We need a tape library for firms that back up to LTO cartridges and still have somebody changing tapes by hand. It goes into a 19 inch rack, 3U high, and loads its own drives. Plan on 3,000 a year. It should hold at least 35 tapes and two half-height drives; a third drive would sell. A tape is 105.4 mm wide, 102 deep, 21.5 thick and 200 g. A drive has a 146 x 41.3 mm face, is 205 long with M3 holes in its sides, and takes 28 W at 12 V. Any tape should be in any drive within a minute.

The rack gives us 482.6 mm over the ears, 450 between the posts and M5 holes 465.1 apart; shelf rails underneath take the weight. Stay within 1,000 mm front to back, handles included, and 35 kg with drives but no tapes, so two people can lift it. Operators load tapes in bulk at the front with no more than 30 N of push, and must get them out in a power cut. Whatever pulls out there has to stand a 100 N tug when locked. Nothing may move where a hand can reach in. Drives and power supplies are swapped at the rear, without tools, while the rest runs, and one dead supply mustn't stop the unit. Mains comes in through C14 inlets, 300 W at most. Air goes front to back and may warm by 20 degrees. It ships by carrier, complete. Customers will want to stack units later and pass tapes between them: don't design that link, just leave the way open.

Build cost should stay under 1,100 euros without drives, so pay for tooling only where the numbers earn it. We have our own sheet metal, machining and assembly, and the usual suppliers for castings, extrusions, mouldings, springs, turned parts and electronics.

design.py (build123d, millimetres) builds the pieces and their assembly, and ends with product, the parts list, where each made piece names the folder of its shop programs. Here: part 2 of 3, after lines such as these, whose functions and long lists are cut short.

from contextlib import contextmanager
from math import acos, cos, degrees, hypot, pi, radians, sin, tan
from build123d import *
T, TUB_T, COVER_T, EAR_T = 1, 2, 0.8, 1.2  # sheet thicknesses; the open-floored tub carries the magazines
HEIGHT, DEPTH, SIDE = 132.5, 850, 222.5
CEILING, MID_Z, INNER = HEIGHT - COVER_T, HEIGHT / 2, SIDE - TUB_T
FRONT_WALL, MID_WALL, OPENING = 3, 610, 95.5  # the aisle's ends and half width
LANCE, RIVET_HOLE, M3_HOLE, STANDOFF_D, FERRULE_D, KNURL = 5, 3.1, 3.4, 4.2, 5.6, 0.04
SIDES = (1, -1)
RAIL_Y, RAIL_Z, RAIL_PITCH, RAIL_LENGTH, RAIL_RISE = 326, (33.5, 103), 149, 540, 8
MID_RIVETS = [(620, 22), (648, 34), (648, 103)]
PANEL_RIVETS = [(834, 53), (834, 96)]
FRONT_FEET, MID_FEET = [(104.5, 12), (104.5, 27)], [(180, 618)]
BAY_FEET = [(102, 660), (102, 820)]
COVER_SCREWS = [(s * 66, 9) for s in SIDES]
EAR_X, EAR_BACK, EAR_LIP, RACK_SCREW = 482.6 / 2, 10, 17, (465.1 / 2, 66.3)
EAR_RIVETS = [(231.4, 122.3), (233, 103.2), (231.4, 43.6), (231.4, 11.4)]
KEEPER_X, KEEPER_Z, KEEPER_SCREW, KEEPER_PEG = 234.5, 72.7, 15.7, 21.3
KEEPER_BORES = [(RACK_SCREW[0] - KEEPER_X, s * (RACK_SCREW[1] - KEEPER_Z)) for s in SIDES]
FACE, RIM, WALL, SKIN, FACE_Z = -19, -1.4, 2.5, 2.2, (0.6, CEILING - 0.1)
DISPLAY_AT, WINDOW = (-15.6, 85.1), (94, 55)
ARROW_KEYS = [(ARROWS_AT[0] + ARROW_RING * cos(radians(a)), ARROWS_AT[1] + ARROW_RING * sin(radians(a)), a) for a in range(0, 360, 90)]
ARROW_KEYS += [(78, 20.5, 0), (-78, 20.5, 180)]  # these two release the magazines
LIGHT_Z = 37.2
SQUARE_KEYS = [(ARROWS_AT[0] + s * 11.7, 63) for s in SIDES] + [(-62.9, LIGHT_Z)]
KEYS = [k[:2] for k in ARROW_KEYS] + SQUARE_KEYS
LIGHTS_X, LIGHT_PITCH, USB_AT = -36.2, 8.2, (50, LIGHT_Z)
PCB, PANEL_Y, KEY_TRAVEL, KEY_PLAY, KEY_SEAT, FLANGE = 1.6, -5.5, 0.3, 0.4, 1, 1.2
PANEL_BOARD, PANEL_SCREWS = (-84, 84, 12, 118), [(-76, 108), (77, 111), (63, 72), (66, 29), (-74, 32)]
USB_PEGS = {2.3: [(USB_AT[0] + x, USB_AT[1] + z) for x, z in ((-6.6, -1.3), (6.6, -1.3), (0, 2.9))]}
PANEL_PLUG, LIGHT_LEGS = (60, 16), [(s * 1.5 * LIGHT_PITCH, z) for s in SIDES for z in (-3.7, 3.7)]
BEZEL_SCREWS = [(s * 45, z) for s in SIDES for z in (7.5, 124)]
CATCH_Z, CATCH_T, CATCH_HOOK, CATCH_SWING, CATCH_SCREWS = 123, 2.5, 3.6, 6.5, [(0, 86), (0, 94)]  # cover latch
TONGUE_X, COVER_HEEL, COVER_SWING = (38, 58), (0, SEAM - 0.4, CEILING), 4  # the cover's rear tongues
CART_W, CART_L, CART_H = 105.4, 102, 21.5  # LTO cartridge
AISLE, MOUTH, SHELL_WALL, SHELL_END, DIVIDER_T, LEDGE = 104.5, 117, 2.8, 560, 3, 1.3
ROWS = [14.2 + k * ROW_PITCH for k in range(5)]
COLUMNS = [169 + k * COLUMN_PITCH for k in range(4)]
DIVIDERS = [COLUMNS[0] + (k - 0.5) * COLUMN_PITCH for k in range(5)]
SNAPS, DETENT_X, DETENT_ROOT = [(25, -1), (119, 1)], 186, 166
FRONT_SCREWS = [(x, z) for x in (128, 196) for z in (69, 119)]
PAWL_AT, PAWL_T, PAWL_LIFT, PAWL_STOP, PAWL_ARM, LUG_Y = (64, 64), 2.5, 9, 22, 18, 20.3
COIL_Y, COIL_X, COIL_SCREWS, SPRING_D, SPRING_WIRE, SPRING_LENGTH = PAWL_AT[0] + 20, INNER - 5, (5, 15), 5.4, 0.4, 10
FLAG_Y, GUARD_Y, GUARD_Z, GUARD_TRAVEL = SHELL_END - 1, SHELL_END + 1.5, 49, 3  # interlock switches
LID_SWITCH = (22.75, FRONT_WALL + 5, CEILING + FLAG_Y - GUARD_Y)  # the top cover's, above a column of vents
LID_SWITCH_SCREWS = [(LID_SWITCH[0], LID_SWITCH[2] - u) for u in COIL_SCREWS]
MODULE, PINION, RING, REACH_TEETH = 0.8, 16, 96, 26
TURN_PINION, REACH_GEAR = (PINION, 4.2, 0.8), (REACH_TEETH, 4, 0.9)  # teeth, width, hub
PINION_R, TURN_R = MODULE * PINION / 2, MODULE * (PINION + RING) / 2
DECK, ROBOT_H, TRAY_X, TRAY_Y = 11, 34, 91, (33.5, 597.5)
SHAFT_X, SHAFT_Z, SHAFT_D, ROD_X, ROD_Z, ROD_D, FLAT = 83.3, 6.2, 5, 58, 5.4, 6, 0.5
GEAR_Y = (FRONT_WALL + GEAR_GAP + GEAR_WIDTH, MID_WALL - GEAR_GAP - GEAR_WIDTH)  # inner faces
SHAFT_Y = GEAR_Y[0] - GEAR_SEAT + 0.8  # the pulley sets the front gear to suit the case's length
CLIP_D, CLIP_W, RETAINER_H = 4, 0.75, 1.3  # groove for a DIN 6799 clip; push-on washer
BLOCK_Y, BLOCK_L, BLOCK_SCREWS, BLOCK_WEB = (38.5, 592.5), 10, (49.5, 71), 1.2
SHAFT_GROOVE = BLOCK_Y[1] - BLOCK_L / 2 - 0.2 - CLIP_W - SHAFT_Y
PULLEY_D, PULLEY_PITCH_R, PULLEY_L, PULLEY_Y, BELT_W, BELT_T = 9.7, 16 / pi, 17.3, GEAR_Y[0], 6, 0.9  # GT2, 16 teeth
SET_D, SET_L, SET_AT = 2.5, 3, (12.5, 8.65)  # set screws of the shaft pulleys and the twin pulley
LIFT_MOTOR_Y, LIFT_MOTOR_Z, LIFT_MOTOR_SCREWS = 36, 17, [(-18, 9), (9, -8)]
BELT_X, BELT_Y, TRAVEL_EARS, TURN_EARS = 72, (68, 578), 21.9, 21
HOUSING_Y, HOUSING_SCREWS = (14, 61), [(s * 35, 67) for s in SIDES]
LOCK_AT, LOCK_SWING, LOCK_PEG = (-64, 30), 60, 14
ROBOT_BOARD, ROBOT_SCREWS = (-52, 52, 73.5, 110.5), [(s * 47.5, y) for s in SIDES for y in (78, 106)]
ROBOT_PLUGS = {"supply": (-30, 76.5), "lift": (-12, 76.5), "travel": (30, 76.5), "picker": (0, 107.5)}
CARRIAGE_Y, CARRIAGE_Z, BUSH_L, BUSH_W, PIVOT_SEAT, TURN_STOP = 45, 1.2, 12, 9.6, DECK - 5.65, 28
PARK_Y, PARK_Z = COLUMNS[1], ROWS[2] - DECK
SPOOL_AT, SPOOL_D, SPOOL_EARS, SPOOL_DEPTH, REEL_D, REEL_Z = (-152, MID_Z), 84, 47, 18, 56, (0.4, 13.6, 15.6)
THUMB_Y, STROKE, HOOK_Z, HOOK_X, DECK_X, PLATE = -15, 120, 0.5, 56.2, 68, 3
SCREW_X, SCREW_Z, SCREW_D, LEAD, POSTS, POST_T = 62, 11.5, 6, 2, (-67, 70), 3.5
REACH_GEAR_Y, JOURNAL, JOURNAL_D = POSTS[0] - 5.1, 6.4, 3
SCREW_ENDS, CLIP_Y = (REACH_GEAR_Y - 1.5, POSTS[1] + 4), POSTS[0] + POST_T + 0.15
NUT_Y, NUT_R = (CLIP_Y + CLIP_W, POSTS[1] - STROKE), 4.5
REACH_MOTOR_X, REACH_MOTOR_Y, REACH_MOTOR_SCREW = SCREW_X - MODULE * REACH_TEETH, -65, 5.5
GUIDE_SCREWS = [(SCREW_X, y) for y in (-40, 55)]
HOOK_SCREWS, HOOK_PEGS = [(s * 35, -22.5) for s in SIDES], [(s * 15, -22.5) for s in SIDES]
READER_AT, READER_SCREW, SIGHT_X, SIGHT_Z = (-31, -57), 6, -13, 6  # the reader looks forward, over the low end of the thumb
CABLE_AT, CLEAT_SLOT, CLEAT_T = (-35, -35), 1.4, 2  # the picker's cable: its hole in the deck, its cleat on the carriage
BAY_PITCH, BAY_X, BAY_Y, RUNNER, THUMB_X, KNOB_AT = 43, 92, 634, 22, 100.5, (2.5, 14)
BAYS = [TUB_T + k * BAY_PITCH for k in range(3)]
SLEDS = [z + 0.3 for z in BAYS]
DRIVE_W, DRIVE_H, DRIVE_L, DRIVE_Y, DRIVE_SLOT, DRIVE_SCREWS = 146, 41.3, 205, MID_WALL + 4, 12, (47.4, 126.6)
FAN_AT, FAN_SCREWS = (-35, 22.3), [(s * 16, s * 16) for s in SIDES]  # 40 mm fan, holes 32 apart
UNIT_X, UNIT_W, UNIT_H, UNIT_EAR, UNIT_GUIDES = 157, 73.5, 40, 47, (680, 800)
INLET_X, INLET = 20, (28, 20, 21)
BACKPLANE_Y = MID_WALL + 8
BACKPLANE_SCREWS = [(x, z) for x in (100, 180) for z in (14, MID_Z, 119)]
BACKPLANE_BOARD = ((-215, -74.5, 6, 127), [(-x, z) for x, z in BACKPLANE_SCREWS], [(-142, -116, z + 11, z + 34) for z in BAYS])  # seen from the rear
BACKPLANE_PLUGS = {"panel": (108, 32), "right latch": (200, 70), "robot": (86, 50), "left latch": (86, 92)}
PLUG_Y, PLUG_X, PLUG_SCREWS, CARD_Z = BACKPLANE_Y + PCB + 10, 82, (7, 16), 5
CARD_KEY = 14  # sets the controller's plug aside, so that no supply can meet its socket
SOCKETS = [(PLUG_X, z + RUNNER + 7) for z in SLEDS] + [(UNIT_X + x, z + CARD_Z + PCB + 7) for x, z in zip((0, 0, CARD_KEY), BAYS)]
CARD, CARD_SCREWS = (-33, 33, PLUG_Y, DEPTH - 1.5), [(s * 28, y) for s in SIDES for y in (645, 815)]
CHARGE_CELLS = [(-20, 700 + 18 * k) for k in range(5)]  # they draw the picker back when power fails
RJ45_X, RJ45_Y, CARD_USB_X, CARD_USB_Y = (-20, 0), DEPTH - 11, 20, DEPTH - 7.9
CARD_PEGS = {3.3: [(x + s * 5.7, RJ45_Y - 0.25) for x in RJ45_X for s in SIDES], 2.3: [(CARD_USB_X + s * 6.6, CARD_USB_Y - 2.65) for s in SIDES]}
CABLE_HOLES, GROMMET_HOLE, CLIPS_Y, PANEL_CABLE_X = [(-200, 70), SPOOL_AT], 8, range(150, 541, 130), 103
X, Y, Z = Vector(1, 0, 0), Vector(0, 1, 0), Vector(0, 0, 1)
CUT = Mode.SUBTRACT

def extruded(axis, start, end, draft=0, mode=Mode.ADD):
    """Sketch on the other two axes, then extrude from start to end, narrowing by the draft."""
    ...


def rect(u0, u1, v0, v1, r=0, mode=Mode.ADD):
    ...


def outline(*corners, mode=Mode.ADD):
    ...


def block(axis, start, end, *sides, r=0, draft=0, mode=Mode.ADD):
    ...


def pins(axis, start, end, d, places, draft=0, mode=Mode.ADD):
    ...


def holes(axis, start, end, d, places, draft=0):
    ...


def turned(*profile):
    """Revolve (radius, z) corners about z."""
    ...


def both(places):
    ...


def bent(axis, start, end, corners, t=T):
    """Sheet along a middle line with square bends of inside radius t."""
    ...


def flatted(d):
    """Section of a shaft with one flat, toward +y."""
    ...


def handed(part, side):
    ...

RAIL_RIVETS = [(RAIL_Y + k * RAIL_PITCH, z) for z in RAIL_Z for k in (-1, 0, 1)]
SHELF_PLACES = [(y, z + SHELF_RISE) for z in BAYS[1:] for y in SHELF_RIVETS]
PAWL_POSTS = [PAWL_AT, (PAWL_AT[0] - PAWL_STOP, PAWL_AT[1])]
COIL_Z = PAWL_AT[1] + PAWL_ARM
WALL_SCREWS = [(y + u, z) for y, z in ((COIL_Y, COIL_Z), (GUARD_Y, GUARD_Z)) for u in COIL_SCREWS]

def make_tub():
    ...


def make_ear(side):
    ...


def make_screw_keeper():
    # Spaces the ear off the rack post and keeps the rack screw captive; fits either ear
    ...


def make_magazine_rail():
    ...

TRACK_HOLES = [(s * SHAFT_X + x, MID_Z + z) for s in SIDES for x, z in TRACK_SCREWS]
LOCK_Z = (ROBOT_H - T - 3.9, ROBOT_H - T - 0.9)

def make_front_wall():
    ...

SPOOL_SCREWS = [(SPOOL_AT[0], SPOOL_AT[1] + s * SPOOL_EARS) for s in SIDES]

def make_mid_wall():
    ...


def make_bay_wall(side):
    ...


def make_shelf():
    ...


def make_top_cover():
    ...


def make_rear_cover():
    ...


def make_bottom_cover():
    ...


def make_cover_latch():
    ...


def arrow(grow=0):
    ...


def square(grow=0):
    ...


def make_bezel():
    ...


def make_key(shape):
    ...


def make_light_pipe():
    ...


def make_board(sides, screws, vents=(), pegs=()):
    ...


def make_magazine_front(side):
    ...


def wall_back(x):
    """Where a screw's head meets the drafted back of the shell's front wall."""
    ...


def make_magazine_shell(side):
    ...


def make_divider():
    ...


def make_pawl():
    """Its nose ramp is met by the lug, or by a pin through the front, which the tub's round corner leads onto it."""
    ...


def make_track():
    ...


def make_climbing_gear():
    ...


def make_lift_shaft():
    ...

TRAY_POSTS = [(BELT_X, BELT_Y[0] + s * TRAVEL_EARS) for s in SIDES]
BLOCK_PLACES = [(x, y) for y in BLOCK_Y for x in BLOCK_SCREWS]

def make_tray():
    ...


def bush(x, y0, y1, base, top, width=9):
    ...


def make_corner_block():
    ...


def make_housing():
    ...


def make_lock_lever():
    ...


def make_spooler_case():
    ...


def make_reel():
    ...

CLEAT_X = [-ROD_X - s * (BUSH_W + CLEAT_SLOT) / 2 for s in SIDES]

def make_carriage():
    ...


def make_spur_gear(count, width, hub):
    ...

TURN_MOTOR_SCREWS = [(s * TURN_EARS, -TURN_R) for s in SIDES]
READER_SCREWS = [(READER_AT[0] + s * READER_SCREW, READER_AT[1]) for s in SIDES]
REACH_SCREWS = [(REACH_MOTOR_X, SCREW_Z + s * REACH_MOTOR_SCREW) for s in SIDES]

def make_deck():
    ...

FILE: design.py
def make_picker_guide(side):
    """Guides the cartridge and holds the hook down; the right one also carries the lead screw."""
    x = CART_W / 2 + 0.7
    with BuildPart() as guide:
        with extruded("Z", 0, PLATE):
            outline((x, POSTS[0]), (DECK_X, POSTS[0]), (DECK_X, 74), (62, 80), (x + 2, 80), (x, 73))
        block("Z", 0, HOOK_Z + T + 0.2, x, HOOK_X + 0.25, POSTS[0], 80, mode=CUT)
        holes("Z", 0, PLATE, M3_HOLE, GUIDE_SCREWS)
        holes("Z", 0, 1.4, 4.6, GUIDE_SCREWS)
        if side > 0:
            for y in POSTS:
                bush(SCREW_X, y, y + POST_T, PLATE, SCREW_Z + 5.5, 11)
            holes("Y", POSTS[0], POSTS[1] + POST_T, SCREW_D + 0.15, [(SCREW_X, SCREW_Z)])
    return handed(guide.part, side)


def make_lead_screw():
    """Tr 6 x 2, from the clip's groove to the far end."""
    start, end = SCREW_ENDS
    r, pin, groove = SCREW_D / 2, JOURNAL_D / 2, CLIP_D / 2
    with BuildPart() as screw:
        turned((0, start), (pin - 0.3, start), (pin, start + 0.3), (pin, start + JOURNAL), (r, start + JOURNAL),
               (r, CLIP_Y), (groove, CLIP_Y), (groove, CLIP_Y + CLIP_W), (r, CLIP_Y + CLIP_W), (r, end), (0, end))
        block("Z", start, start + JOURNAL, -r, r, pin - FLAT, r, mode=CUT)
    return screw.part


def make_thumb():
    low, x = HOOK_Z + T, CART_W / 2
    with BuildPart() as thumb:
        block("Z", low, low + 3, -x, x, THUMB_Y - 12, THUMB_Y)
        with extruded("Z", low, 17, 0.55):  # push face and arm
            outline((-x, THUMB_Y), (-x, THUMB_Y - 3), (x - 3, THUMB_Y - 3), (x - 3, NUT_Y[0]), (x, NUT_Y[0]), (x, THUMB_Y))
        block("Z", 17, SIGHT_Z, -x - 1, SIGHT_X, THUMB_Y - 4, THUMB_Y + 1, draft=0.55, mode=CUT)  # the reader's line of sight
        block("Z", SCREW_Z - NUT_R, SCREW_Z - NUT_R + PLATE, x - 1, SCREW_X, *NUT_Y)
        bush(SCREW_X, *NUT_Y, SCREW_Z - NUT_R, SCREW_Z + NUT_R)
        holes("Y", *NUT_Y, SCREW_D, [(SCREW_X, SCREW_Z)])
        pins("Z", low, 0.05, 4, HOOK_PEGS)  # they locate the hook and glide on the deck
        holes("Z", low, low + 3, 2.4, HOOK_SCREWS)
    return thumb.part


def make_hook():
    """Passes under a cartridge; when the lift rises, its two teeth enter the side notches."""
    x, y = CART_W / 2, THUMB_Y
    edge = [(50, y - 12), (50, -80), (HOOK_X, -80), (HOOK_X, y + 10.5), (x - 2.8, y + 10.5), (x - 2.8, y + 6), (x + 1.1, y + 6), (x + 1.1, y - 0.3)]
    with BuildPart() as hook:
        with extruded("Z", 0, T) as sketch:
            outline(*edge, *[(-u, v) for u, v in edge[::-1]])
            fillet(sketch.vertices(), 0.5)
        holes("Z", 0, T, 4.2, HOOK_PEGS)
        holes("Z", 0, T, 2, HOOK_SCREWS)
    return hook.part


# Rear units, with z = 0 at their underside

def make_sled():
    x, y, z = DRIVE_W / 2 + T / 2, DEPTH + T / 2, RUNNER - T / 2
    with BuildPart() as sled:
        bent("Y", PLUG_Y + 1, DEPTH - 5, [(0.4 - BAY_X, z), (-x, z), (-x, T / 2), (x, T / 2), (x, z), (BAY_X - 0.4, z)])
        bent("X", 3 - x, x - 3, [(DEPTH - 15, T / 2), (y, T / 2), (y, T + DRIVE_H)])
        block("Y", DEPTH, DEPTH + T, -THUMB_X, THUMB_X + 7, 6, DRIVE_H - 3)
        holes("X", -x - T, x + T, M3_HOLE, [(DRIVE_Y + u, T + 10) for u in DRIVE_SCREWS])
        holes("Z", z - T, z + T, 2.4, [(PLUG_X, PLUG_Y + u) for u in PLUG_SCREWS])
        with extruded("Y", DEPTH, DEPTH + T, mode=CUT):
            rect(20, 60, 12, 30)
            with Locations((THUMB_X, RUNNER)):
                Circle(FERRULE_D / 2)
            with Locations(KNOB_AT):
                Circle(M3_HOLE / 2)
            with Locations(FAN_AT):
                with Locations(*FAN_SCREWS):
                    Circle(2.2)
                with Locations(*[(u, v) for u in range(-15, 16, 6) for v in range(-15, 16, 6) if hypot(u, v) < 18]):
                    Rectangle(4.8, 4.8)
    return sled.part


def make_controller_tray():
    x, y = UNIT_W / 2 - T / 2, DEPTH + T / 2
    with BuildPart() as tray:
        bent("Y", PLUG_Y + 1, DEPTH - 5, [(-x, UNIT_H), (-x, T / 2), (x, T / 2), (x, UNIT_H)])
        bent("X", 3 - x, x - 3, [(DEPTH - 15, T / 2), (y, T / 2), (y, UNIT_H)])
        bent("Z", 6, UNIT_H, [(UNIT_EAR + 7, y), (-x - 5, y), (-x - 5, y + 20)])  # ear and pull tab
        holes("Z", 0, T, STANDOFF_D, CARD_SCREWS)
        with extruded("Y", DEPTH, DEPTH + T, mode=CUT):
            for u in RJ45_X:
                rect(u - 8.3, u + 8.3, CARD_Z + PCB - 0.3, CARD_Z + PCB + 14)
            rect(CARD_USB_X - 7.5, CARD_USB_X + 7.5, CARD_Z + PCB - 0.3, CARD_Z + PCB + 8)
            with Locations((UNIT_EAR, UNIT_H / 2)):
                Circle(FERRULE_D / 2)
            with Locations((0, 31)), GridLocations(6, 6, 10, 2):
                Rectangle(4.5, 4.5)
    return tray.part



def make_round(*profile):
    with BuildPart() as part:
        turned(*profile)
    return part.part


def make_tube(outer, inner, start, end):
    return make_round((inner / 2, start), (outer / 2, start), (outer / 2, end), (inner / 2, end))


def make_standoff(length):
    """Self-clinching: its knurled foot bites into the sheet."""
    r = STANDOFF_D / 2
    return make_round((1.5, 0), (r + KNURL, 0), (r + KNURL, T), (r, T), (r, length), (1.5, length))


def make_screw(d, length, head, height, point=0.36, recess=False):
    with BuildPart() as screw:
        turned((0, -length), (max(d / 2 - point, 0.3), -length), (d / 2, point - length), (d / 2, 0), (head / 2, 0), (head / 2, 0.45 * height), (0.3 * head, height), (0, height))
        if recess:
            with extruded("Z", height, 0.4 * height, mode=CUT), PolarLocations(0, 2, angular_range=180):
                Rectangle(0.55 * head, 0.14 * head)
    return screw.part


def make_flush_screw():
    with BuildPart() as screw:
        turned((0, -4), (1.2, -4), (1.5, -3.7), (1.5, -0.8), (2.3, 0), (0, 0))
        with extruded("Z", 0, -0.8, mode=CUT), PolarLocations(0, 2, angular_range=180):
            Rectangle(2.4, 0.6)
    return screw.part


def make_rack_screw():
    """M5, necked so that it stays in its keeper."""
    neck = EAR_T + EAR_BACK + 1
    with BuildPart() as screw:
        add(make_screw(3.8, neck, 7.2, 3.5, recess=True))
        pins("Z", -neck + 0.4, -20, 5, [(0, 0)])
    return screw.part


def make_rivet(grip):
    head = [(2.6, 0), (2.2, 0.9), (1.3, 1.55), (0.7, 1.8), (0.7, 1.2), (0, 1.2)]
    return make_round(*[(r, -grip - h) for r, h in head[::-1]], (1.5, -grip), (1.5, 0), *head)


def make_clip():
    with BuildPart() as clip:
        with extruded("Z", 0, 0.7):
            Circle(4.5)
            Circle(2, mode=CUT)
            outline((-1.7, 0), (1.7, 0), (1.7, 5), (-1.7, 5), mode=CUT)
    return clip.part


def make_cable_clip():
    with BuildPart() as clip:
        block("Z", 0, 1, -5, 5, -5, 5)
        block("Z", 1, 5.4, -2.7, 2.7, -3, 3)
        holes("Y", -5, 5, 3.4, [(0, 2.8)])
    return clip.part


def make_cartridge():
    with BuildPart() as cartridge:
        block("Z", 0, CART_H, -CART_W / 2, CART_W / 2, 0, CART_L, r=2)
        for s in SIDES:
            block("Z", 0, 8, s * (CART_W / 2 - 4), s * CART_W / 2, 5, 11, mode=CUT)
            block("Z", 5, 17, s * (CART_W / 2 - 2.5), s * CART_W / 2, DETENT_X - AISLE - 1.85, DETENT_X - AISLE + 1.85, mode=CUT)
    return cartridge.part

def make_display():
    with BuildPart() as display:
        block("Z", 0, PANEL_Y - FACE - WALL - 0.3, -WINDOW[0] / 2 - 3, WINDOW[0] / 2 + 3, -WINDOW[1] / 2 - 4, WINDOW[1] / 2 + 3)
    return display.part


def make_usb_socket():
    """USB-A, upright: 12.5 x 5.1 inside."""
    top = PANEL_Y - FACE
    with BuildPart() as socket:
        block("Z", 0, top, -6.55, 6.55, -2.85, 2.85, r=0.5)
        block("Z", top - 9, top, -6.25, 6.25, -2.55, 2.55, mode=CUT)
        block("Z", top - 9, top - 0.6, -5.5, 5.5, 0.3, 2.1)
    return socket.part


def make_switch():
    with BuildPart() as switch:
        block("Z", 0, 3.6, -3, 3, -3, 3)
        holes("Z", 1.5 - KEY_TRAVEL, 3.6, 3.6, [(0, 0)])
    return switch.part


def make_wall_unit():
    """Case of a solenoid or an interlock switch."""
    with BuildPart() as coil:
        block("Y", 0, 20, -5, 5, -6, 6)
        holes("Y", 0, 15, 4.1, [(0, 0)])
        for s in SIDES:
            holes("X", s * 5, s * 2.4, 2, [(y, 0) for y in COIL_SCREWS])
    return coil.part


def make_plunger():
    eye = PAWL_AT[0] - COIL_Y
    with BuildPart() as plunger:
        pins("Y", eye - 3, 14.8 - PAWL_ARM * sin(radians(PAWL_LIFT)), 4, [(0, 0)])
        pins("Y", -SPRING_LENGTH - 0.6, -SPRING_LENGTH, 7, [(0, 0)])
        pins("X", -4.7, 4.7, 2.5, [(eye, 0)])
    return plunger.part


def make_flatted_shaft(d, inside, start, end):
    """A motor's shaft: round inside the case, flatted from start to end."""
    with BuildPart() as shaft:
        pins("Z", -inside, start, d, [(0, 0)])
        with extruded("Z", start, end):
            add(flatted(d))
    return shaft.part


def make_lift_motor():
    with BuildPart() as motor:
        block("Z", -22, 0, -24, 14, -15, 15, r=2)
        pins("X", -24, -52, 20, [(0, -11)])
        pins("Z", 0, 1, 8.9, [(0, 0)])
        holes("Z", -12, 1, SHAFT_D + 0.05, [(0, 0)])
        holes("Z", -6, 0, 3, LIFT_MOTOR_SCREWS)
    return motor.part


def make_stepper(d, length, boss, shaft, ears, ear_hole):
    with BuildPart() as motor:
        pins("Z", -length, 0, d, [(0, 0)])
        with extruded("Z", -2, 0):
            SlotCenterToCenter(2 * ears, 6.6)
        pins("Z", 0, 1, boss, [(0, 0)])
        holes("Z", -12, 1, shaft + 0.05, [(0, 0)])
        holes("Z", -2, 0, ear_hole, both([(ears, 0)]))
    return motor.part

def make_reach_motor():
    with BuildPart() as motor:
        turned((0, -36), (8, -36), (8, 0), (3, 0), (3, 1), (1.525, 1), (1.525, -8), (0, -8))
        holes("Z", -4, 0, 2, [(0, s * REACH_MOTOR_SCREW) for s in SIDES])
    return motor.part


def make_pulley(length, grooves, bore=None, set_screw=None, shaft=None):
    with BuildPart() as pulley:
        turned((0, 0), (6.5, 0), *[(r, z + h) for z in grooves for r, h in ((6.5, 0), (PULLEY_D / 2, 0), (PULLEY_D / 2, 6.4), (6.5, 6.4))], (6.5, length), (0, length))
        if shaft:
            pins("Z", length, shaft, SHAFT_D, [(0, 0)])
        else:
            holes("Z", 0, length, bore, [(0, 0)])
        if set_screw:
            holes("Y", 0, 7, SET_D, [(0, set_screw)])
    return pulley.part


def make_belt(centres):  # teeth left off
    with BuildPart() as belt:
        with extruded("Z", 0, BELT_W), Locations((centres / 2, 0)):
            SlotCenterToCenter(centres, PULLEY_D + 2 * BELT_T)
            SlotCenterToCenter(centres, PULLEY_D, mode=CUT)
    return belt.part


def make_belt_clip():  # the belt is drawn straight between its coil and legs
    with BuildPart() as clip:
        pins("Z", 0, BELT_W, 5, [(-2.5, 0)])
        holes("Z", 0, BELT_W, 3.4, [(-2.5, 0)])
        pins("Z", 0, BELT_W, 0.8, [(BELT_T + 0.4, s * 10) for s in SIDES])
        with extruded("Z", BELT_W, BELT_W + 0.8):
            outline((2.2, 10.4), (0.9, 10.4), (-5.2, 0), (0.9, -10.4), (2.2, -10.4), (-3.9, 0))
    return clip.part


def make_spiral_spring():
    """Its tangs hook into the slits of mandrel and reel."""
    radii = [-7.6, 11, -13.5, 16, -18.5, 21, -23.5, 25]
    with BuildPart() as spring:
        with extruded("Z", 2, 10):
            for k, (a, b) in enumerate(zip(radii, radii[1:])):
                with BuildSketch(mode=Mode.PRIVATE) as coil, Locations(((a + b) / 2, 0)):
                    Circle(abs(b - a) / 2 + 0.15)
                    Circle(abs(b - a) / 2 - 0.15, mode=CUT)
                    rect(-30, 30, 0, 30 * (-1) ** k, mode=CUT)
                add(coil.sketch)
            for root, hook in ((radii[0] - 0.15, -4), (radii[-1] - 0.15, REEL_D / 2 + 0.35)):
                rect(root, hook, 0, 0.3)
                rect(hook - 0.3, hook, 0, 2)
    return spring.part


def make_reader():
    with BuildPart() as reader:
        block("Z", 0, 15, -10.5, 10.5, -8, 8)
        block("Y", -8, -7, -8, 8, 7, 13, mode=CUT)
        holes("Z", 0, 5, 3, both([(READER_SCREW, 0)]))
    return reader.part


def make_drive():
    with BuildPart() as drive:
        block("Y", 0, DRIVE_L, -DRIVE_W / 2, DRIVE_W / 2, 0, DRIVE_H, r=1.2)
        block("Y", 0, 112, -53.7, 53.7, DRIVE_SLOT - 0.3, DRIVE_SLOT + CART_H + 0.7, mode=CUT)
        block("Y", DRIVE_L, DEPTH - DRIVE_Y - 0.5, 19, 61, 10, 30)  # two mini-SAS ports
        for x in (30, 50):
            block("Y", DEPTH - DRIVE_Y - 20, DEPTH - DRIVE_Y, x - 6, x + 6, 14, 26, mode=CUT)
        for s in SIDES:
            holes("X", s * DRIVE_W / 2, s * (DRIVE_W / 2 - 5), 3, [(y, 10) for y in DRIVE_SCREWS])
    return drive.part


def make_fan():  # blades drawn flat
    with BuildPart() as fan:
        block("Z", -20, 0, -20, 20, -20, 20, r=3)
        holes("Z", -20, 0, 38, [(0, 0)])
        pins("Z", -18, -1, 18, [(0, 0)])
        with extruded("Z", -3, -1), PolarLocations(14, 4):
            Rectangle(11, 2)
        holes("Z", -20, 0, 3.3, [(u * 16, v * 16) for u in SIDES for v in SIDES])
    return fan.part


def plug_nose(z):
    block("Y", PLUG_Y, PLUG_Y - 6, -3.5, 3.5, z - 5.5, z + 5.5)
    block("Y", PLUG_Y - 6, PLUG_Y - 7, -3.5, 3.5, z - 5.5, z + 5.5, draft=35)


def make_plug():
    with BuildPart() as plug:
        block("Y", PLUG_Y, PLUG_Y + 20, -5, 5, 0, 14)
        plug_nose(7)
        holes("Z", 0, 5, 2, [(0, PLUG_Y + y) for y in PLUG_SCREWS])
    return plug.part


def make_socket():
    with BuildPart() as socket:
        block("Z", 0, 9, -6, 6, -8, 8)
        block("Z", 9, 2, -3.65, 3.65, -5.65, 5.65, mode=CUT)
        block("Z", 9, 7.3, -5.2, 5.2, -7.2, 7.2, draft=45, mode=CUT)
    return socket.part


def make_supply():
    """Sealed 12 V supply with its own fan."""
    half = UNIT_W / 2
    with BuildPart() as supply:
        block("Y", PLUG_Y, DEPTH + T, -half, half, 0, UNIT_H)
        plug_nose(CARD_Z + PCB + 7)
        block("Y", DEPTH, DEPTH + T, half, UNIT_EAR + 7, 10, 30)
        block("Y", DEPTH, DEPTH + 20, -half, 2 - half, 10, 30)
        holes("Y", DEPTH, DEPTH + T, FERRULE_D, [(UNIT_EAR, UNIT_H / 2)])
        holes("Y", DEPTH - 2, DEPTH + T, 34, [(-15, UNIT_H / 2)])
        with extruded("Y", DEPTH + T, DEPTH + T - INLET[2], mode=CUT), Locations((INLET_X, UNIT_H / 2)):
            Rectangle(*INLET[:2])
    return supply.part


def make_inlet():
    """IEC 60320 C14: the earth pin is 3 longer."""
    with BuildPart() as inlet:
        with extruded("Y", 0, -INLET[2]):
            Rectangle(*INLET[:2])
        with extruded("Y", 0, -18, mode=CUT) as recess:
            Rectangle(24.25, 16.3)
            chamfer(recess.vertices().group_by(Axis.Y)[-1], 4)
        for x, z, length in ((-7, -2, 12), (7, -2, 12), (0, 2, 15)):
            block("Y", -18, length - 18, x - 1, x + 1, z - 2, z + 2)
    return inlet.part


def on(point, way, turn=0):
    """A place whose z points this way; its x stays +x where it can."""
    return Plane(point, Y if abs(way.X) else X, way).location * Rot(Z=turn)


def copies(piece, *numbers):
    return [f"{piece}-{n}" for n in numbers]


def every(piece, count, first=1):
    return copies(piece, *range(first, first + count))


def put(names, way=Z, travel=30, **more):
    return {"put": [names] if isinstance(names, str) else names, "from": way, "travel": travel, **more}


def group(name, steps, way, travel, **more):
    return [{"group": name, "steps": steps}, put("@" + name, way, travel, **more)]


def joint(name, kind, parent, at, axis, span=None, **more):
    return {"name": name, "type": kind, "on": parent, "moves": name, "at": at, "axis": axis, **({"range": span} if span else {}), **more}


def made(material, finish, *names):
    return {n: {"folder": n.lower().replace(" ", "_"), "material": material, "finish": finish} for n in names}


def bought(what, *names, **more):
    return {n: {"bought": what, **more} for n in names}


def tapped(d, places, way, depth, pitch=None, male=False):
    """Threads that start at the places and run this way."""
    return [{"male": male, "d": d, "pitch": pitch or {2: 0.4, 2.5: 0.45, 3: 0.5, 5: 0.8}[d], "from": p, "to": Vector(p) + way * depth} for p in places]


def cable(d, *legs, colour="grey", rise=0):
    """Each leg is a body, its place, and the points that the cable passes, each with its heading."""
    return {"d": d, "finish": f"{colour} plastic", "through": [[body, (place * Pos(p)).position + Z * rise, way] for body, place, *points in legs for p, way in points]}


def leads(d, *legs):
    """Cores that run side by side; of a flat cable only one pair is drawn."""
    return [cable(d, *legs, colour=colour, rise=s * d / 2) for colour, s in zip(("red", "black"), SIDES)]


if __name__ == "__main__":
    robot = Pos(Z=PARK_Z)
    carriage = robot * Pos(Y=PARK_Y)
    picker = carriage * Pos(Z=DECK)
    shafts = [robot * on((s * SHAFT_X, SHAFT_Y, SHAFT_Z), Y, degrees((PARK_Z + SHAFT_Z - MID_Z) / PINION_R)) for s in SIDES]
    lift_motor = robot * on((0, LIFT_MOTOR_Y, LIFT_MOTOR_Z), -Y)
    belt_ways = [Vector(s * SHAFT_X, 0, SHAFT_Z - LIFT_MOTOR_Z) for s in SIDES]
    belt_planes = [Plane((0, y, LIFT_MOTOR_Z), way, Y) for y, way in zip((PULLEY_Y + 10.1, PULLEY_Y + 1.2), belt_ways)]
    drive_pulley = robot * Pos(BELT_X, BELT_Y[0], CARRIAGE_Z)
    turn_pinion = picker * Pos(0, -TURN_R, -6.2) * Rot(Z=180 / PINION)
    reach_gears = [picker * on((x, REACH_GEAR_Y, SCREW_Z), Y, a) for x, a in ((SCREW_X, 0), (REACH_MOTOR_X, 180 / REACH_TEETH))]
    spooler = on((SPOOL_AT[0], MID_WALL, SPOOL_AT[1]), -Y)
    sleds, units = [Pos(Z=z) for z in SLEDS], [Pos(UNIT_X, 0, z) for z in BAYS]
    thumbs = [(THUMB_X, DEPTH, z + RUNNER) for z in SLEDS] + [(UNIT_X + UNIT_EAR, DEPTH, z + UNIT_H / 2) for z in BAYS]
    flip, about = Rot(Y=180), {1: Location(), -1: Rot(Z=180)}
    pulleys = [p * Pos(Z=PULLEY_Y - SHAFT_Y) * end for p, end in zip(shafts, (Pos(Z=PULLEY_L) * flip, Location()))] + [lift_motor * Pos(Z=LIFT_MOTOR_Y - PULLEY_Y - PULLEY_L)]
    set_screws = [p * on((0, SHAFT_D / 2 + SET_L - FLAT * k, SET_AT[k]), Y) for k, p in zip((0, 0, 1), pulleys)]
    stocked = [(0, 4), (1, 4), (3, 4)]  # columns and rows that hold a cartridge
    rod_length = BLOCK_Y[1] - BLOCK_Y[0] - BLOCK_WEB - 0.8

    m3x4, m3x6, m2x3, m2x4, fan_screw = (make_screw(*s) for s in ((3, 4, 5.6, 2.4), (3, 6, 5.6, 2.4), (2, 3, 4, 1.6, 0.24), (2, 4, 4, 1.6, 0.24), (4.2, 9.5, 8, 3.5, 3.4)))
    tapping, flush = make_screw(2.9, 9.5, 5.5, 2.4, 2.3, True), make_flush_screw()
    side_rivet, ear_rivet, shelf_rivet = (make_rivet(grip) for grip in (TUB_T + T, TUB_T + EAR_T, 2 * T))
    standoff, set_screw = {n: make_standoff(n) for n in (3, 4, 5, 6, 8, 10, 12)}, make_round((0, -SET_L), (0.95, -SET_L), (SET_D / 2, 0.3 - SET_L), (SET_D / 2, 0), (0, 0))
    rail, keeper, rack_screw, shelf, divider = make_magazine_rail(), make_screw_keeper(), make_rack_screw(), make_shelf(), make_divider()
    arrow_key, square_key, switch, stem = make_key(arrow), make_key(square), make_switch(), make_tube(3.5, 0, 1.5, PANEL_Y - FACE - WALL + KEY_SEAT)
    pawl, wall_unit, plunger, spring = make_pawl(), make_wall_unit(), make_plunger(), make_tube(SPRING_D, SPRING_D - 2 * SPRING_WIRE, 0, SPRING_LENGTH)
    track, climber, shaft, corner, rod = make_track(), make_climbing_gear(), make_lift_shaft(), make_corner_block(), make_tube(ROD_D, 0, 0, rod_length)
    pulley, belt, reach_gear = make_pulley(PULLEY_L, [1], SHAFT_D + 0.03, set_screw=SET_AT[0]), make_belt(belt_ways[0].length), make_spur_gear(*REACH_GEAR)
    cartridge, sled, drive, fan, plug, socket, supply = make_cartridge(), make_sled(), make_drive(), make_fan(), make_plug(), make_socket(), make_supply()
    inlet, clip, cable_clip, button = make_inlet(), make_clip(), make_cable_clip(), make_tube(4, 0, 0, 14.5)
    charge_cell = make_tube(16, 0, 0, 26)
    retainer = make_round((1.48, 0), (1.7, 0), (3, 1), (4.85, 1), (4.85, RETAINER_H), (2.9, RETAINER_H), (1.48, 0.3))
    grommet = make_round((2.7, -0.8), (4.8, -0.8), (4.8, 0), (4, 0), (4, T), (4.8, T), (4.8, T + 0.8), (2.7, T + 0.8))
    knob = make_round((1.5, 0), (4, 0), (4, 11), (7, 12), (7, 19), (0, 19), (0, 7), (1.5, 7))
    ferrule = make_round((1.55, 0), (FERRULE_D / 2 + KNURL, 0), (FERRULE_D / 2 + KNURL, T), (4, T), (4, 7), (1.55, 7))
    thumbscrew = make_round((0, -2.5), (1.2, -2.5), (1.5, -2.2), (1.5, 7), (4.7, 7), (4.7, 14), (4, 15), (0, 15))

    assembly = Compound(children=[
        Location() * make_tub(),  # Tub-1
        Location() * make_front_wall(),  # Front wall-1
        Location() * make_mid_wall(),  # Mid wall-1
        Location() * make_bay_wall(1),  # Right bay wall-1
        Location() * make_bay_wall(-1),  # Left bay wall-1
        *[Pos(Z=z) * shelf for z in BAYS[1:]],  # Shelf
        *[about[s] * Pos(INNER, s * RAIL_Y, z) * Rot(X=a) * rail for s in SIDES for z, a in zip(RAIL_Z, (0, 180))],  # Magazine rail
        *[on((s * SIDE, y, z), X * s) * side_rivet for s, more in zip(SIDES, (SHELF_PLACES, [])) for y, z in RAIL_RIVETS + MID_RIVETS + PANEL_RIVETS + more],  # Side rivet
        *[on((BAY_X, y, z), -X) * shelf_rivet for y, z in SHELF_PLACES],  # Shelf rivet
        *[on((x, MID_WALL, z), Y) * grommet for x, z in CABLE_HOLES],  # Grommet
        *[p * cable_clip for y in CLIPS_Y for p in (Pos(PANEL_CABLE_X, y, TUB_T), *[on((s * INNER, y, COIL_Z), X * -s, 90) for s in SIDES])],  # Cable clip
        *[on((x, y, 0), -Z) * flush for x, y in both(FRONT_FEET) + both(MID_FEET + BAY_FEET)],  # Floor screw
        Location() * make_ear(1),  # Right ear-1
        Location() * make_ear(-1),  # Left ear-1
        *[on((x, -EAR_T, z), -Y) * ear_rivet for x, z in both(EAR_RIVETS)],  # Ear rivet
        *[Pos(s * KEEPER_X, 0, KEEPER_Z) * Rot(Y=90 - 90 * s) * keeper for s in SIDES],  # Screw keeper
        *[on((s * KEEPER_X, -EAR_T, KEEPER_Z + k * KEEPER_SCREW), -Y) * tapping for s in SIDES for k in SIDES],  # Keeper screw
        *[on((x, -EAR_T, z), -Y) * rack_screw for x, z in both([RACK_SCREW])],  # Captive rack screw
        Location() * make_top_cover(),  # Top cover-1
        Location() * make_cover_latch(),  # Cover latch-1
        *[on((x, FRONT_WALL - T - CATCH_T, z), -Y) * m3x6 for x, z in CATCH_SCREWS],  # Latch screw
        Location() * make_rear_cover(),  # Rear cover-1
        *[Pos(x, y, HEIGHT) * flush for x, y in both(BAY_FEET)],  # Rear cover screw
        Location() * make_bottom_cover(),  # Bottom cover-1
        *[on((x, y + s * COVER_T, z), Y * s) * m3x4 for y, s in ((FRONT_WALL, 1), (MID_WALL, -1)) for x, z in COVER_SCREWS],  # Bottom cover screw

        Location() * make_bezel(),  # Bezel-1
        *[on((x, FRONT_WALL, z), Y) * tapping for x, z in BEZEL_SCREWS],  # Bezel screw
        *[on((x, FACE + WALL, z), -Y, a) * arrow_key for x, z, a in ARROW_KEYS],  # Arrow key
        *[on((x, FACE + WALL, z), -Y) * square_key for x, z in SQUARE_KEYS],  # Square key
        *[on((x, PANEL_Y, z), -Y) * switch for x, z in KEYS],  # Key switch
        *[on((x, PANEL_Y, z), -Y) * stem for x, z in KEYS],  # Switch stem
        on((LIGHTS_X, FACE + WALL, LIGHT_Z), -Y) * make_light_pipe(),  # Light pipe-1
        on((DISPLAY_AT[0], PANEL_Y, DISPLAY_AT[1]), -Y) * make_display(),  # Display-1
        on((USB_AT[0], PANEL_Y, USB_AT[1]), -Y) * make_usb_socket(),  # USB socket-1
        on((0, PANEL_Y + PCB, 0), -Y) * make_board(PANEL_BOARD, PANEL_SCREWS, pegs=USB_PEGS),  # Panel board-1
        *[on((x, PANEL_Y + PCB, z), Y) * tapping for x, z in PANEL_SCREWS],  # Panel screw

        Location() * make_magazine_front(1),  # Right magazine front-1
        Location() * make_magazine_front(-1),  # Left magazine front-1
        Location() * make_magazine_shell(1),  # Right magazine shell-1
        Location() * make_magazine_shell(-1),  # Left magazine shell-1

        *[on((s * x, wall_back(x), z), Y) * tapping for s in SIDES for x, z in FRONT_SCREWS],  # Magazine screw
        *[Pos(Y=y) * about[s] * divider for s in SIDES for y in DIVIDERS],  # Divider
        *[Pos(s * AISLE, COLUMNS[c], ROWS[r]) * Rot(Z=-90 * s) * cartridge for s in SIDES for c, r in stocked],  # Cartridge
        *[Pos(s * (INNER - 0.2 - PAWL_T / 2), *PAWL_AT) * pawl for s in SIDES],  # Pawl
        *[on((s * SIDE, y, z), X * -s) * standoff[5] for s in SIDES for y, z in PAWL_POSTS],  # Pawl post
        *[on((s * (SIDE - 5), *PAWL_AT), X * -s) * m3x4 for s in SIDES],  # Pawl screw
        *[Pos(s * COIL_X, COIL_Y, COIL_Z) * wall_unit for s in SIDES],  # Solenoid
        *[Pos(s * COIL_X, COIL_Y, COIL_Z) * plunger for s in SIDES],  # Plunger
        *[on((s * COIL_X, COIL_Y - SPRING_LENGTH, COIL_Z), Y) * spring for s in SIDES],  # Pawl spring
        *[Pos(s * COIL_X, GUARD_Y, GUARD_Z) * wall_unit for s in SIDES],  # Interlock switch
        *[on((s * COIL_X, FLAG_Y, GUARD_Z), Y) * button for s in SIDES],  # Interlock button
        *[on((s * SIDE, y, z), X * s) * m2x4 for s in SIDES for y, z in WALL_SCREWS],  # Wall screw
        on(LID_SWITCH, -X) * wall_unit,  # Interlock switch-3
        on((*LID_SWITCH[:2], CEILING), -Z) * button,  # Interlock button-3
        *[on((x, FRONT_WALL - T, z), -Y) * m2x3 for x, z in LID_SWITCH_SCREWS],  # Switch screw

        *[Pos(s * SHAFT_X, y, MID_Z) * Rot(X=a) * track for y, a in ((FRONT_WALL, 0), (MID_WALL, 180)) for s in SIDES],  # Track

        *[on((x, y + PLATE * s, z), Y * s) * m3x6 for y, s in ((FRONT_WALL, 1), (MID_WALL, -1)) for x, z in TRACK_HOLES],  # Track screw
        robot * make_tray(),  # Lift tray-1
        *[robot * Pos(Y=y) * about[s] * corner for y in BLOCK_Y for s in SIDES],  # Corner block
        *[robot * Pos(x, y, T + PLATE) * m3x4 for x, y in both(BLOCK_PLACES)],  # Block screw
        *[robot * on((s * ROD_X, (sum(BLOCK_Y) - rod_length) / 2, ROD_Z), Y) * rod for s in SIDES],  # Guide rod
        *[p * shaft for p in shafts],  # Lift shaft
        *[robot * on((s * SHAFT_X, SHAFT_Y + SHAFT_GROOVE, SHAFT_Z), Y) * clip for s in SIDES],  # Shaft clip
        *[p * Pos(Z=y - SHAFT_Y) * end * climber for p in shafts for y, end in zip(GEAR_Y, (flip, Location()))],  # Climbing gear
        *[p * pulley for p in pulleys[:2]],  # Shaft pulley
        lift_motor * make_lift_motor(),  # Lift motor-1
        lift_motor * make_flatted_shaft(SHAFT_D, 11.9, 2.5, LIFT_MOTOR_Y - PULLEY_Y),  # Lift motor shaft-1
        *[lift_motor * Pos(u, v, T) * m3x6 for u, v in LIFT_MOTOR_SCREWS],  # Lift motor screw
        pulleys[2] * make_pulley(PULLEY_L, [1, 9.9], SHAFT_D + 0.03, set_screw=SET_AT[1]),  # Twin pulley-1
        *[p * set_screw for p in set_screws],  # Set screw
        *[robot * p.location * belt for p in belt_planes],  # Lift belt
        *[robot * Pos(x, y) * standoff[12] for x, y in TRAY_POSTS],  # Motor post
        robot * on((BELT_X, BELT_Y[0], 12), -Z, 90) * make_stepper(36.5, 20, 16, SHAFT_D, TRAVEL_EARS, M3_HOLE),  # Travel motor-1
        *[robot * Pos(x, y, 14) * m3x6 for x, y in TRAY_POSTS],  # Travel motor screw
        drive_pulley * make_pulley(8.4, [1], shaft=23.9 - CARRIAGE_Z),  # Travel pulley-1
        robot * Pos(BELT_X, BELT_Y[1]) * standoff[10],  # Idler post-1
        robot * Pos(BELT_X, BELT_Y[1], CARRIAGE_Z) * make_pulley(8.4, [1], STANDOFF_D + 0.1),  # Idler-1
        robot * Pos(BELT_X, BELT_Y[1], 10) * m3x6,  # Idler screw-1
        drive_pulley * Pos(Z=1.2) * Rot(Z=90) * make_belt(BELT_Y[1] - BELT_Y[0]),  # Travel belt-1
        robot * Pos(BELT_X + PULLEY_D / 2, sum(BELT_Y) - PARK_Y, CARRIAGE_Z + 1.2) * make_belt_clip(),  # Belt clip-1
        robot * make_housing(),  # Lift housing-1
        *[robot * on((x, y, 0), -Z) * flush for x, y in HOUSING_SCREWS],  # Housing screw
        robot * Pos(*LOCK_AT) * Rot(Z=LOCK_SWING) * make_lock_lever(),  # Lock lever-1
        robot * on((*LOCK_AT, ROBOT_H), -Z) * standoff[5],  # Lock post-1
        robot * Pos(*LOCK_AT) * make_tube(9, 4.3, LOCK_Z[1], ROBOT_H - T),  # Lock wave washer-1
        robot * on((*LOCK_AT, ROBOT_H - 5), -Z) * m3x4,  # Lock screw-1
        *[robot * Pos(x, y) * standoff[3] for x, y in ROBOT_SCREWS],  # Robot board post
        robot * Pos(Z=3) * make_board(ROBOT_BOARD, ROBOT_SCREWS),  # Robot board-1
        *[robot * Pos(x, y, 3 + PCB) * m3x4 for x, y in ROBOT_SCREWS],  # Robot board screw
        spooler * make_spooler_case(),  # Spooler case-1
        spooler * make_reel(),  # Reel-1
        spooler * make_spiral_spring(),  # Spiral spring-1
        *[on((x, MID_WALL - 3, z), -Y) * m3x6 for x, z in SPOOL_SCREWS],  # Spooler screw

        carriage * make_carriage(),  # Carriage-1
        picker * make_deck(),  # Picker deck-1
        picker * Pos(*CABLE_AT, -T) * grommet,  # Grommet-3
        picker * flip * standoff[6],  # Pivot post-1
        picker * on((0, 0, -6), -Z) * m3x4,  # Pivot screw-1
        picker * on((0, TURN_STOP, 0), -Z) * standoff[4],  # Turn stop-1
        picker * on((0, -TURN_R, 0), -Z) * make_stepper(35, 16, 8, JOURNAL_D, TURN_EARS, 3),  # Turn motor-1
        turn_pinion * Pos(Z=6.2) * flip * make_flatted_shaft(3, 11.9, 1.1, 6.2),  # Turn motor shaft-1
        turn_pinion * make_spur_gear(*TURN_PINION),  # Turn pinion-1
        picker * Pos(*READER_AT) * Rot(Z=180) * make_reader(),  # Barcode reader-1
        *[picker * on((x, y, -T), -Z) * flush for x, y in TURN_MOTOR_SCREWS + READER_SCREWS],  # Deck screw
        picker * make_picker_guide(1),  # Right picker guide-1
        picker * make_picker_guide(-1),  # Left picker guide-1
        *[picker * Pos(x, y, PLATE) * m3x4 for x, y in both(GUIDE_SCREWS)],  # Guide screw
        picker * on((REACH_MOTOR_X, REACH_MOTOR_Y, SCREW_Z), -Y) * make_reach_motor(),  # Reach motor-1
        reach_gears[1] * Pos(Z=REACH_MOTOR_Y - REACH_GEAR_Y) * flip * make_flatted_shaft(3, 7.9, 2, REACH_MOTOR_Y - SCREW_ENDS[0]),  # Reach motor shaft-1
        *[picker * on((x, REACH_MOTOR_Y - T, z), -Y) * m2x4 for x, z in REACH_SCREWS],  # Reach motor screw
        *[p * reach_gear for p in reach_gears],  # Reach gear
        *[p * Pos(Z=-RETAINER_H) * retainer for p in reach_gears],  # Gear retainer
        picker * on((SCREW_X, 0, SCREW_Z), Y) * make_lead_screw(),  # Lead screw-1
        picker * on((SCREW_X, CLIP_Y, SCREW_Z), Y) * clip,  # Screw clip-1
        picker * make_thumb(),  # Thumb-1
        picker * Pos(Z=HOOK_Z) * make_hook(),  # Hook-1
        *[picker * Pos(x, y, HOOK_Z + T + 3) * m2x4 for x, y in HOOK_SCREWS],  # Hook screw
        picker * Pos(Y=THUMB_Y) * cartridge,  # Cartridge-7

        *[on((x, MID_WALL, z), Y) * standoff[8] for x, z in BACKPLANE_SCREWS],  # Backplane post
        on((0, BACKPLANE_Y, 0), Y, 180) * make_board(*BACKPLANE_BOARD),  # Backplane-1
        *[on((x, BACKPLANE_Y + PCB, z), Y) * m3x6 for x, z in BACKPLANE_SCREWS],  # Backplane screw
        *[on((x, BACKPLANE_Y + PCB, z), Y) * socket for x, z in SOCKETS],  # Bay socket
        *[p * sled for p in sleds],  # Drive sled
        *[p * Pos(0, DRIVE_Y, T) * drive for p in sleds],  # Tape drive
        *[p * on((s * (DRIVE_W / 2 + T), DRIVE_Y + y, T + 10), X * s) * m3x4 for p in sleds for s in SIDES for y in DRIVE_SCREWS],  # Drive screw
        *[p * on((FAN_AT[0], DEPTH, FAN_AT[1]), Y) * fan for p in sleds],  # Fan
        *[p * on((FAN_AT[0] + u, DEPTH + T, FAN_AT[1] + v), Y) * fan_screw for p in sleds for u, v in FAN_SCREWS],  # Fan screw
        *[p * on((KNOB_AT[0], DEPTH + T, KNOB_AT[1]), Y) * knob for p in sleds],  # Sled knob
        *[p * on((KNOB_AT[0], DEPTH, KNOB_AT[1]), -Y) * m3x6 for p in sleds],  # Knob screw
        *[p * plug for p in [q * Pos(PLUG_X, 0, RUNNER) for q in sleds] + [units[2] * Pos(CARD_KEY, 0, CARD_Z + PCB)]],  # Bay plug
        *[p * on((PLUG_X, PLUG_Y + y, RUNNER - T), -Z) * m2x4 for p in sleds for y in PLUG_SCREWS],  # Plug screw
        *[p * supply for p in units[:2]],  # Power supply
        *[p * Pos(INLET_X, DEPTH + T, UNIT_H / 2) * inlet for p in units[:2]],  # Mains inlet
        units[2] * make_controller_tray(),  # Controller tray-1
        *[units[2] * Pos(x, y) * standoff[5] for x, y in CARD_SCREWS],  # Controller post
        units[2] * Pos(Z=CARD_Z) * make_board(CARD, CARD_SCREWS, pegs=CARD_PEGS),  # Controller board-1
        *[units[2] * Pos(x, y, CARD_Z + PCB) * charge_cell for x, y in CHARGE_CELLS],  # Charge cell
        *[units[2] * Pos(x, y, CARD_Z + PCB) * m3x6 for x, y in CARD_SCREWS],  # Controller screw
        *[on(p, Y) * ferrule for p in thumbs],  # Thumbscrew ferrule
        *[on(p, Y) * thumbscrew for p in thumbs],  # Captive thumbscrew
    ])

    key_names = every("Arrow key", 6) + every("Square key", 3)
    hands = {1: "Right", 2: "Left"}
    bays = ["sled 1", "sled 2", "sled 3", "supply 1", "supply 2", "controller"]
    bay_faces = every("Drive sled", 3) + every("Power supply", 2) + ["Controller tray-1"]
    pull, cover_way = PAWL_ARM * sin(radians(PAWL_LIFT)), -Y.rotate(Axis.X, -COVER_SWING)
    rise = (COVER_T - PARK_Z, CEILING - ROBOT_H - PARK_Z)
    climb, feed, lead = radians(PINION_R), -radians(PULLEY_PITCH_R), -LEAD / 360  # mm for a degree of each motor
    deck_z, supply_unit = PARK_Z + DECK, "sealed hot-swap power supply 100-240 V to 12 V 230 W, fused, earthed case"
    interlock = "door switch 12 V 3 A, closes after 1.5 of 5.5 mm travel"  # the robot has current only while both magazines and the top cover are home
    wall_unit_threads = [t for s in SIDES for t in tapped(2, [(5 * s, y, 0) for y in COIL_SCREWS], X * -s, 2.6)]

    # Wiring; the tape that holds it to lift tray and deck is left off
    frame, lift, deck, gap, coil = ("frame", Location()), ("lift", robot), ("turn", picker), MID_WALL + T + 1.5, REEL_D / 2 + 2.5
    wound = [((coil * cos(a), coil * sin(a), a + 1), Vector(sin(a), 0, -cos(a))) for a in map(radians, range(270, 0, -30))]
    tip = lambda name, y: (BACKPLANE_PLUGS[name][0], y, BACKPLANE_PLUGS[name][1])
    from_mid_wall = lambda name, hole: [((hole[0] - 1.5, MID_WALL - 3, hole[1]), Y), ((hole[0] + 3, gap + 0.5, hole[1]), X), ((-100, gap, tip(name, 0)[2]), X), ((68, gap, tip(name, 0)[2]), X),
                                        (Vector(tip(name, BACKPLANE_Y - 2.5)) - X * 4, X)]
    from_coil = lambda s: [((s * COIL_X, COIL_Y + 20, COIL_Z), Y), *[((s * (INNER - 2.8), y, COIL_Z), Y) for y in (CLIPS_Y[0] - 10, CLIPS_Y[-1] + 10)]]
    from_switch = lambda s: [((s * COIL_X, GUARD_Y + 20, GUARD_Z), Y)]
    header = lambda name, x=0: ((ROBOT_PLUGS[name][0] + x, ROBOT_PLUGS[name][1], 6.5), Y if name == "picker" else -Y)
    loop = lambda k, z: [  # a rolling loop for the travel, the cleat, and a slack loop for the turn
        (*lift, header("picker", 4 * k - 4), ((-50, 115 + k, 9.2), -X), ((-79, 140, z), Y), ((-79, PARK_Y + 165, z), Y)),
        ("travel", carriage, *[((CLEAT_X[0], y, z), -Y) for y in (165, CARRIAGE_Y, CARRIAGE_Y - BUSH_L)], *[((s * 3 - ROD_X, 25 - 1.5 * k, 9.2), X) for s in (-1, 1)],
         *[((CLEAT_X[1], y, z), Y) for y in (CARRIAGE_Y - BUSH_L, CARRIAGE_Y, 72)], ((-32, 72, z), -Y)),
        (*deck, ((-44, 0, z - DECK), -Y), ((-40, -28, k - 5), -Y), ((CABLE_AT[0] + k - 1, CABLE_AT[1], 0), Z))]

    to_rear = lambda z: [((PLUG_X, y, RUNNER + z), Y) for y in (PLUG_Y + 20, DRIVE_Y + DRIVE_L - 5)] + [((x, DEPTH - 18 - z / 2, 35), -X) for x in (62, 18)]
    cables = [
        cable(1.5, (*frame, ((*LID_SWITCH[:2], LID_SWITCH[2] - 20), -Z), *[((LID_SWITCH[0], y, 72.5), -Y) for y in (FRONT_WALL - T / 2, PANEL_Y + PCB)])),  # through a vent to the panel board
        cable(3, (*frame, ((PANEL_PLUG[0], RIM, PANEL_PLUG[1] - 4), -Z), ((72, 0.3, 6), X), ((94, 0.3, 6), X), ((101, 8, 6.5), Y),
                  *[((PANEL_CABLE_X, y, TUB_T + z), Y) for y, z in ((40, 4.5), (CLIPS_Y[0] - 10, 2.8), (CLIPS_Y[-1] + 10, 2.8))], (tip("panel", gap), Y))),
        *[core for start in (from_coil, from_switch) for way in ([*start(1), (tip("right latch", gap), Y)], [*start(-1), *from_mid_wall("left latch", CABLE_HOLES[0])])
          for core in leads(1.2, (*frame, *way))],
        *leads(1.2, (*lift, header("supply"), ((-58, 68, 10), -X), ((-78, 72, 2.3), -X), ((-88, 90, 2.3), Y), ((-88, 545, 2.3), Y), ((-88, 570, 11), Z), ((-98, 580, 14), -X)),
               ("frame", spooler, ((34, -coil, 6), -X), *wound, ((coil - 1, 0, 1), -X), ((20, 0, 1), -X), ((0, -12, 1), -X), ((-7, 0, 1), X)),
               (*frame, *from_mid_wall("robot", SPOOL_AT)[1:])),
        *leads(1.2, (*lift, header("lift"), ((-25, 66, 12), -X), ((-60, 60, LIFT_MOTOR_Z), -Y), ((-52, LIFT_MOTOR_Y + 11, LIFT_MOTOR_Z), X))),
        *leads(1.2, (*lift, header("travel"), ((BELT_X - 18.25, BELT_Y[0], 18), X))),
        *leads(0.7, *loop(0, 4.6), (*deck, ((-46, -48, 4), -Y), ((READER_AT[0] - 10.5, READER_AT[1], 4), X))),
        *leads(0.7, *loop(1, 6.1), (*deck, ((-28, -42, 4), X), ((-17.5, -TURN_R, 4), X))),
        *leads(0.7, *loop(2, 7.6), (*deck, ((-19, -50, 6), -Y), ((0, -65, 6), X), ((24, -45, SCREW_Z), Y), ((REACH_MOTOR_X - 8, -33, SCREW_Z), X))),
        *[cable(3, (f"sled {n}", p, *to_rear(10), ((0, DRIVE_Y + DRIVE_L, 28), -Y))) for n, p in enumerate(sleds, 1)],
        *[core for n, p in enumerate(sleds, 1) for core in leads(1.2, (f"sled {n}", p, *to_rear(4), ((FAN_AT[0] + 20, DEPTH - 10, 35), -X)))],
    ]

    product = {
        "name": "3U rack tape library",
        "yearly": 3000,
        "pieces": {
            **made("galvanised steel DX51D", "zinc steel", "Tub", "Mid wall", "Right bay wall", "Left bay wall", "Shelf", "Magazine rail", "Top cover", "Rear cover",
                   "Bottom cover", "Lift tray", "Picker deck", "Drive sled", "Controller tray"),
            **made("steel DC01", "#2c2c2e paint", "Right ear", "Left ear", "Front wall", "Lift housing"),
            **made("PC-ABS V0", "#38383a plastic", "Bezel", "Right magazine front", "Left magazine front", "Spooler case"),
            **made("ABS", "#454547 plastic", "Arrow key", "Square key"),
            **made("PC", "#1c1c1e plastic", "Light pipe"),  # smoked, so that it looks black unlit
            **made("PC V0", "black plastic", "Right magazine shell", "Left magazine shell", "Divider"),
            **made("acetal (POM)", "black plastic", "Cover latch", "Corner block", "Carriage", "Right picker guide", "Left picker guide", "Reel"),

            **made("acetal (POM)", "#eee8d0 plastic", "Track", "Reach gear"),
            **made("PA6", "#eee8d0 plastic", "Climbing gear", "Turn pinion"),
            **made("acetal (POM)", "#2050c8 plastic", "Lock lever"),
            **made("stainless steel 304", "stainless steel", "Pawl", "Hook", "Lift shaft", "Pawl spring"),
            "Lead screw": {"folder": "lead_screw", "material": "stainless steel 304", "threads": tapped(SCREW_D, [(0, 0, NUT_Y[0])], Z, SCREW_ENDS[1] - NUT_Y[0], LEAD, True)},
            "Screw keeper": {"folder": "screw_keeper", "material": "acetal (POM)", "finish": "black plastic", "threads": tapped(5, [(x, TUB_T, z) for x, z in KEEPER_BORES], Y, EAR_BACK - TUB_T)},
            "Thumb": {"folder": "thumb", "material": "acetal (POM)", "finish": "black plastic", "threads": tapped(SCREW_D, [(SCREW_X, NUT_Y[0], SCREW_Z)], Y, NUT_Y[1] - NUT_Y[0], LEAD)},
            **made("FR4", "green plastic", "Panel board", "Robot board", "Backplane", "Controller board"),
            **{name: {"bought": f"RIVET 3x{grip}", "finish": "zinc steel"} for name, grip in (("Side rivet", TUB_T + T), ("Ear rivet", TUB_T + EAR_T), ("Shelf rivet", 2 * T))},
            **bought("ISO7045 M3x4", "Bottom cover screw", "Robot board screw", "Drive screw"),
            **bought("ISO7045 M3x4 with thread lock", "Pawl screw", "Block screw", "Lock screw", "Pivot screw", "Guide screw"),
            **bought("ISO7045 M3x6", "Latch screw", "Track screw", "Spooler screw", "Backplane screw", "Controller screw"),
            **bought("ISO7045 M3x6 with thread lock", "Lift motor screw", "Travel motor screw", "Idler screw", "Knob screw"),

            **bought("ISO7045 M2x4 with thread lock", "Reach motor screw", "Hook screw", "Plug screw", "Wall screw"),
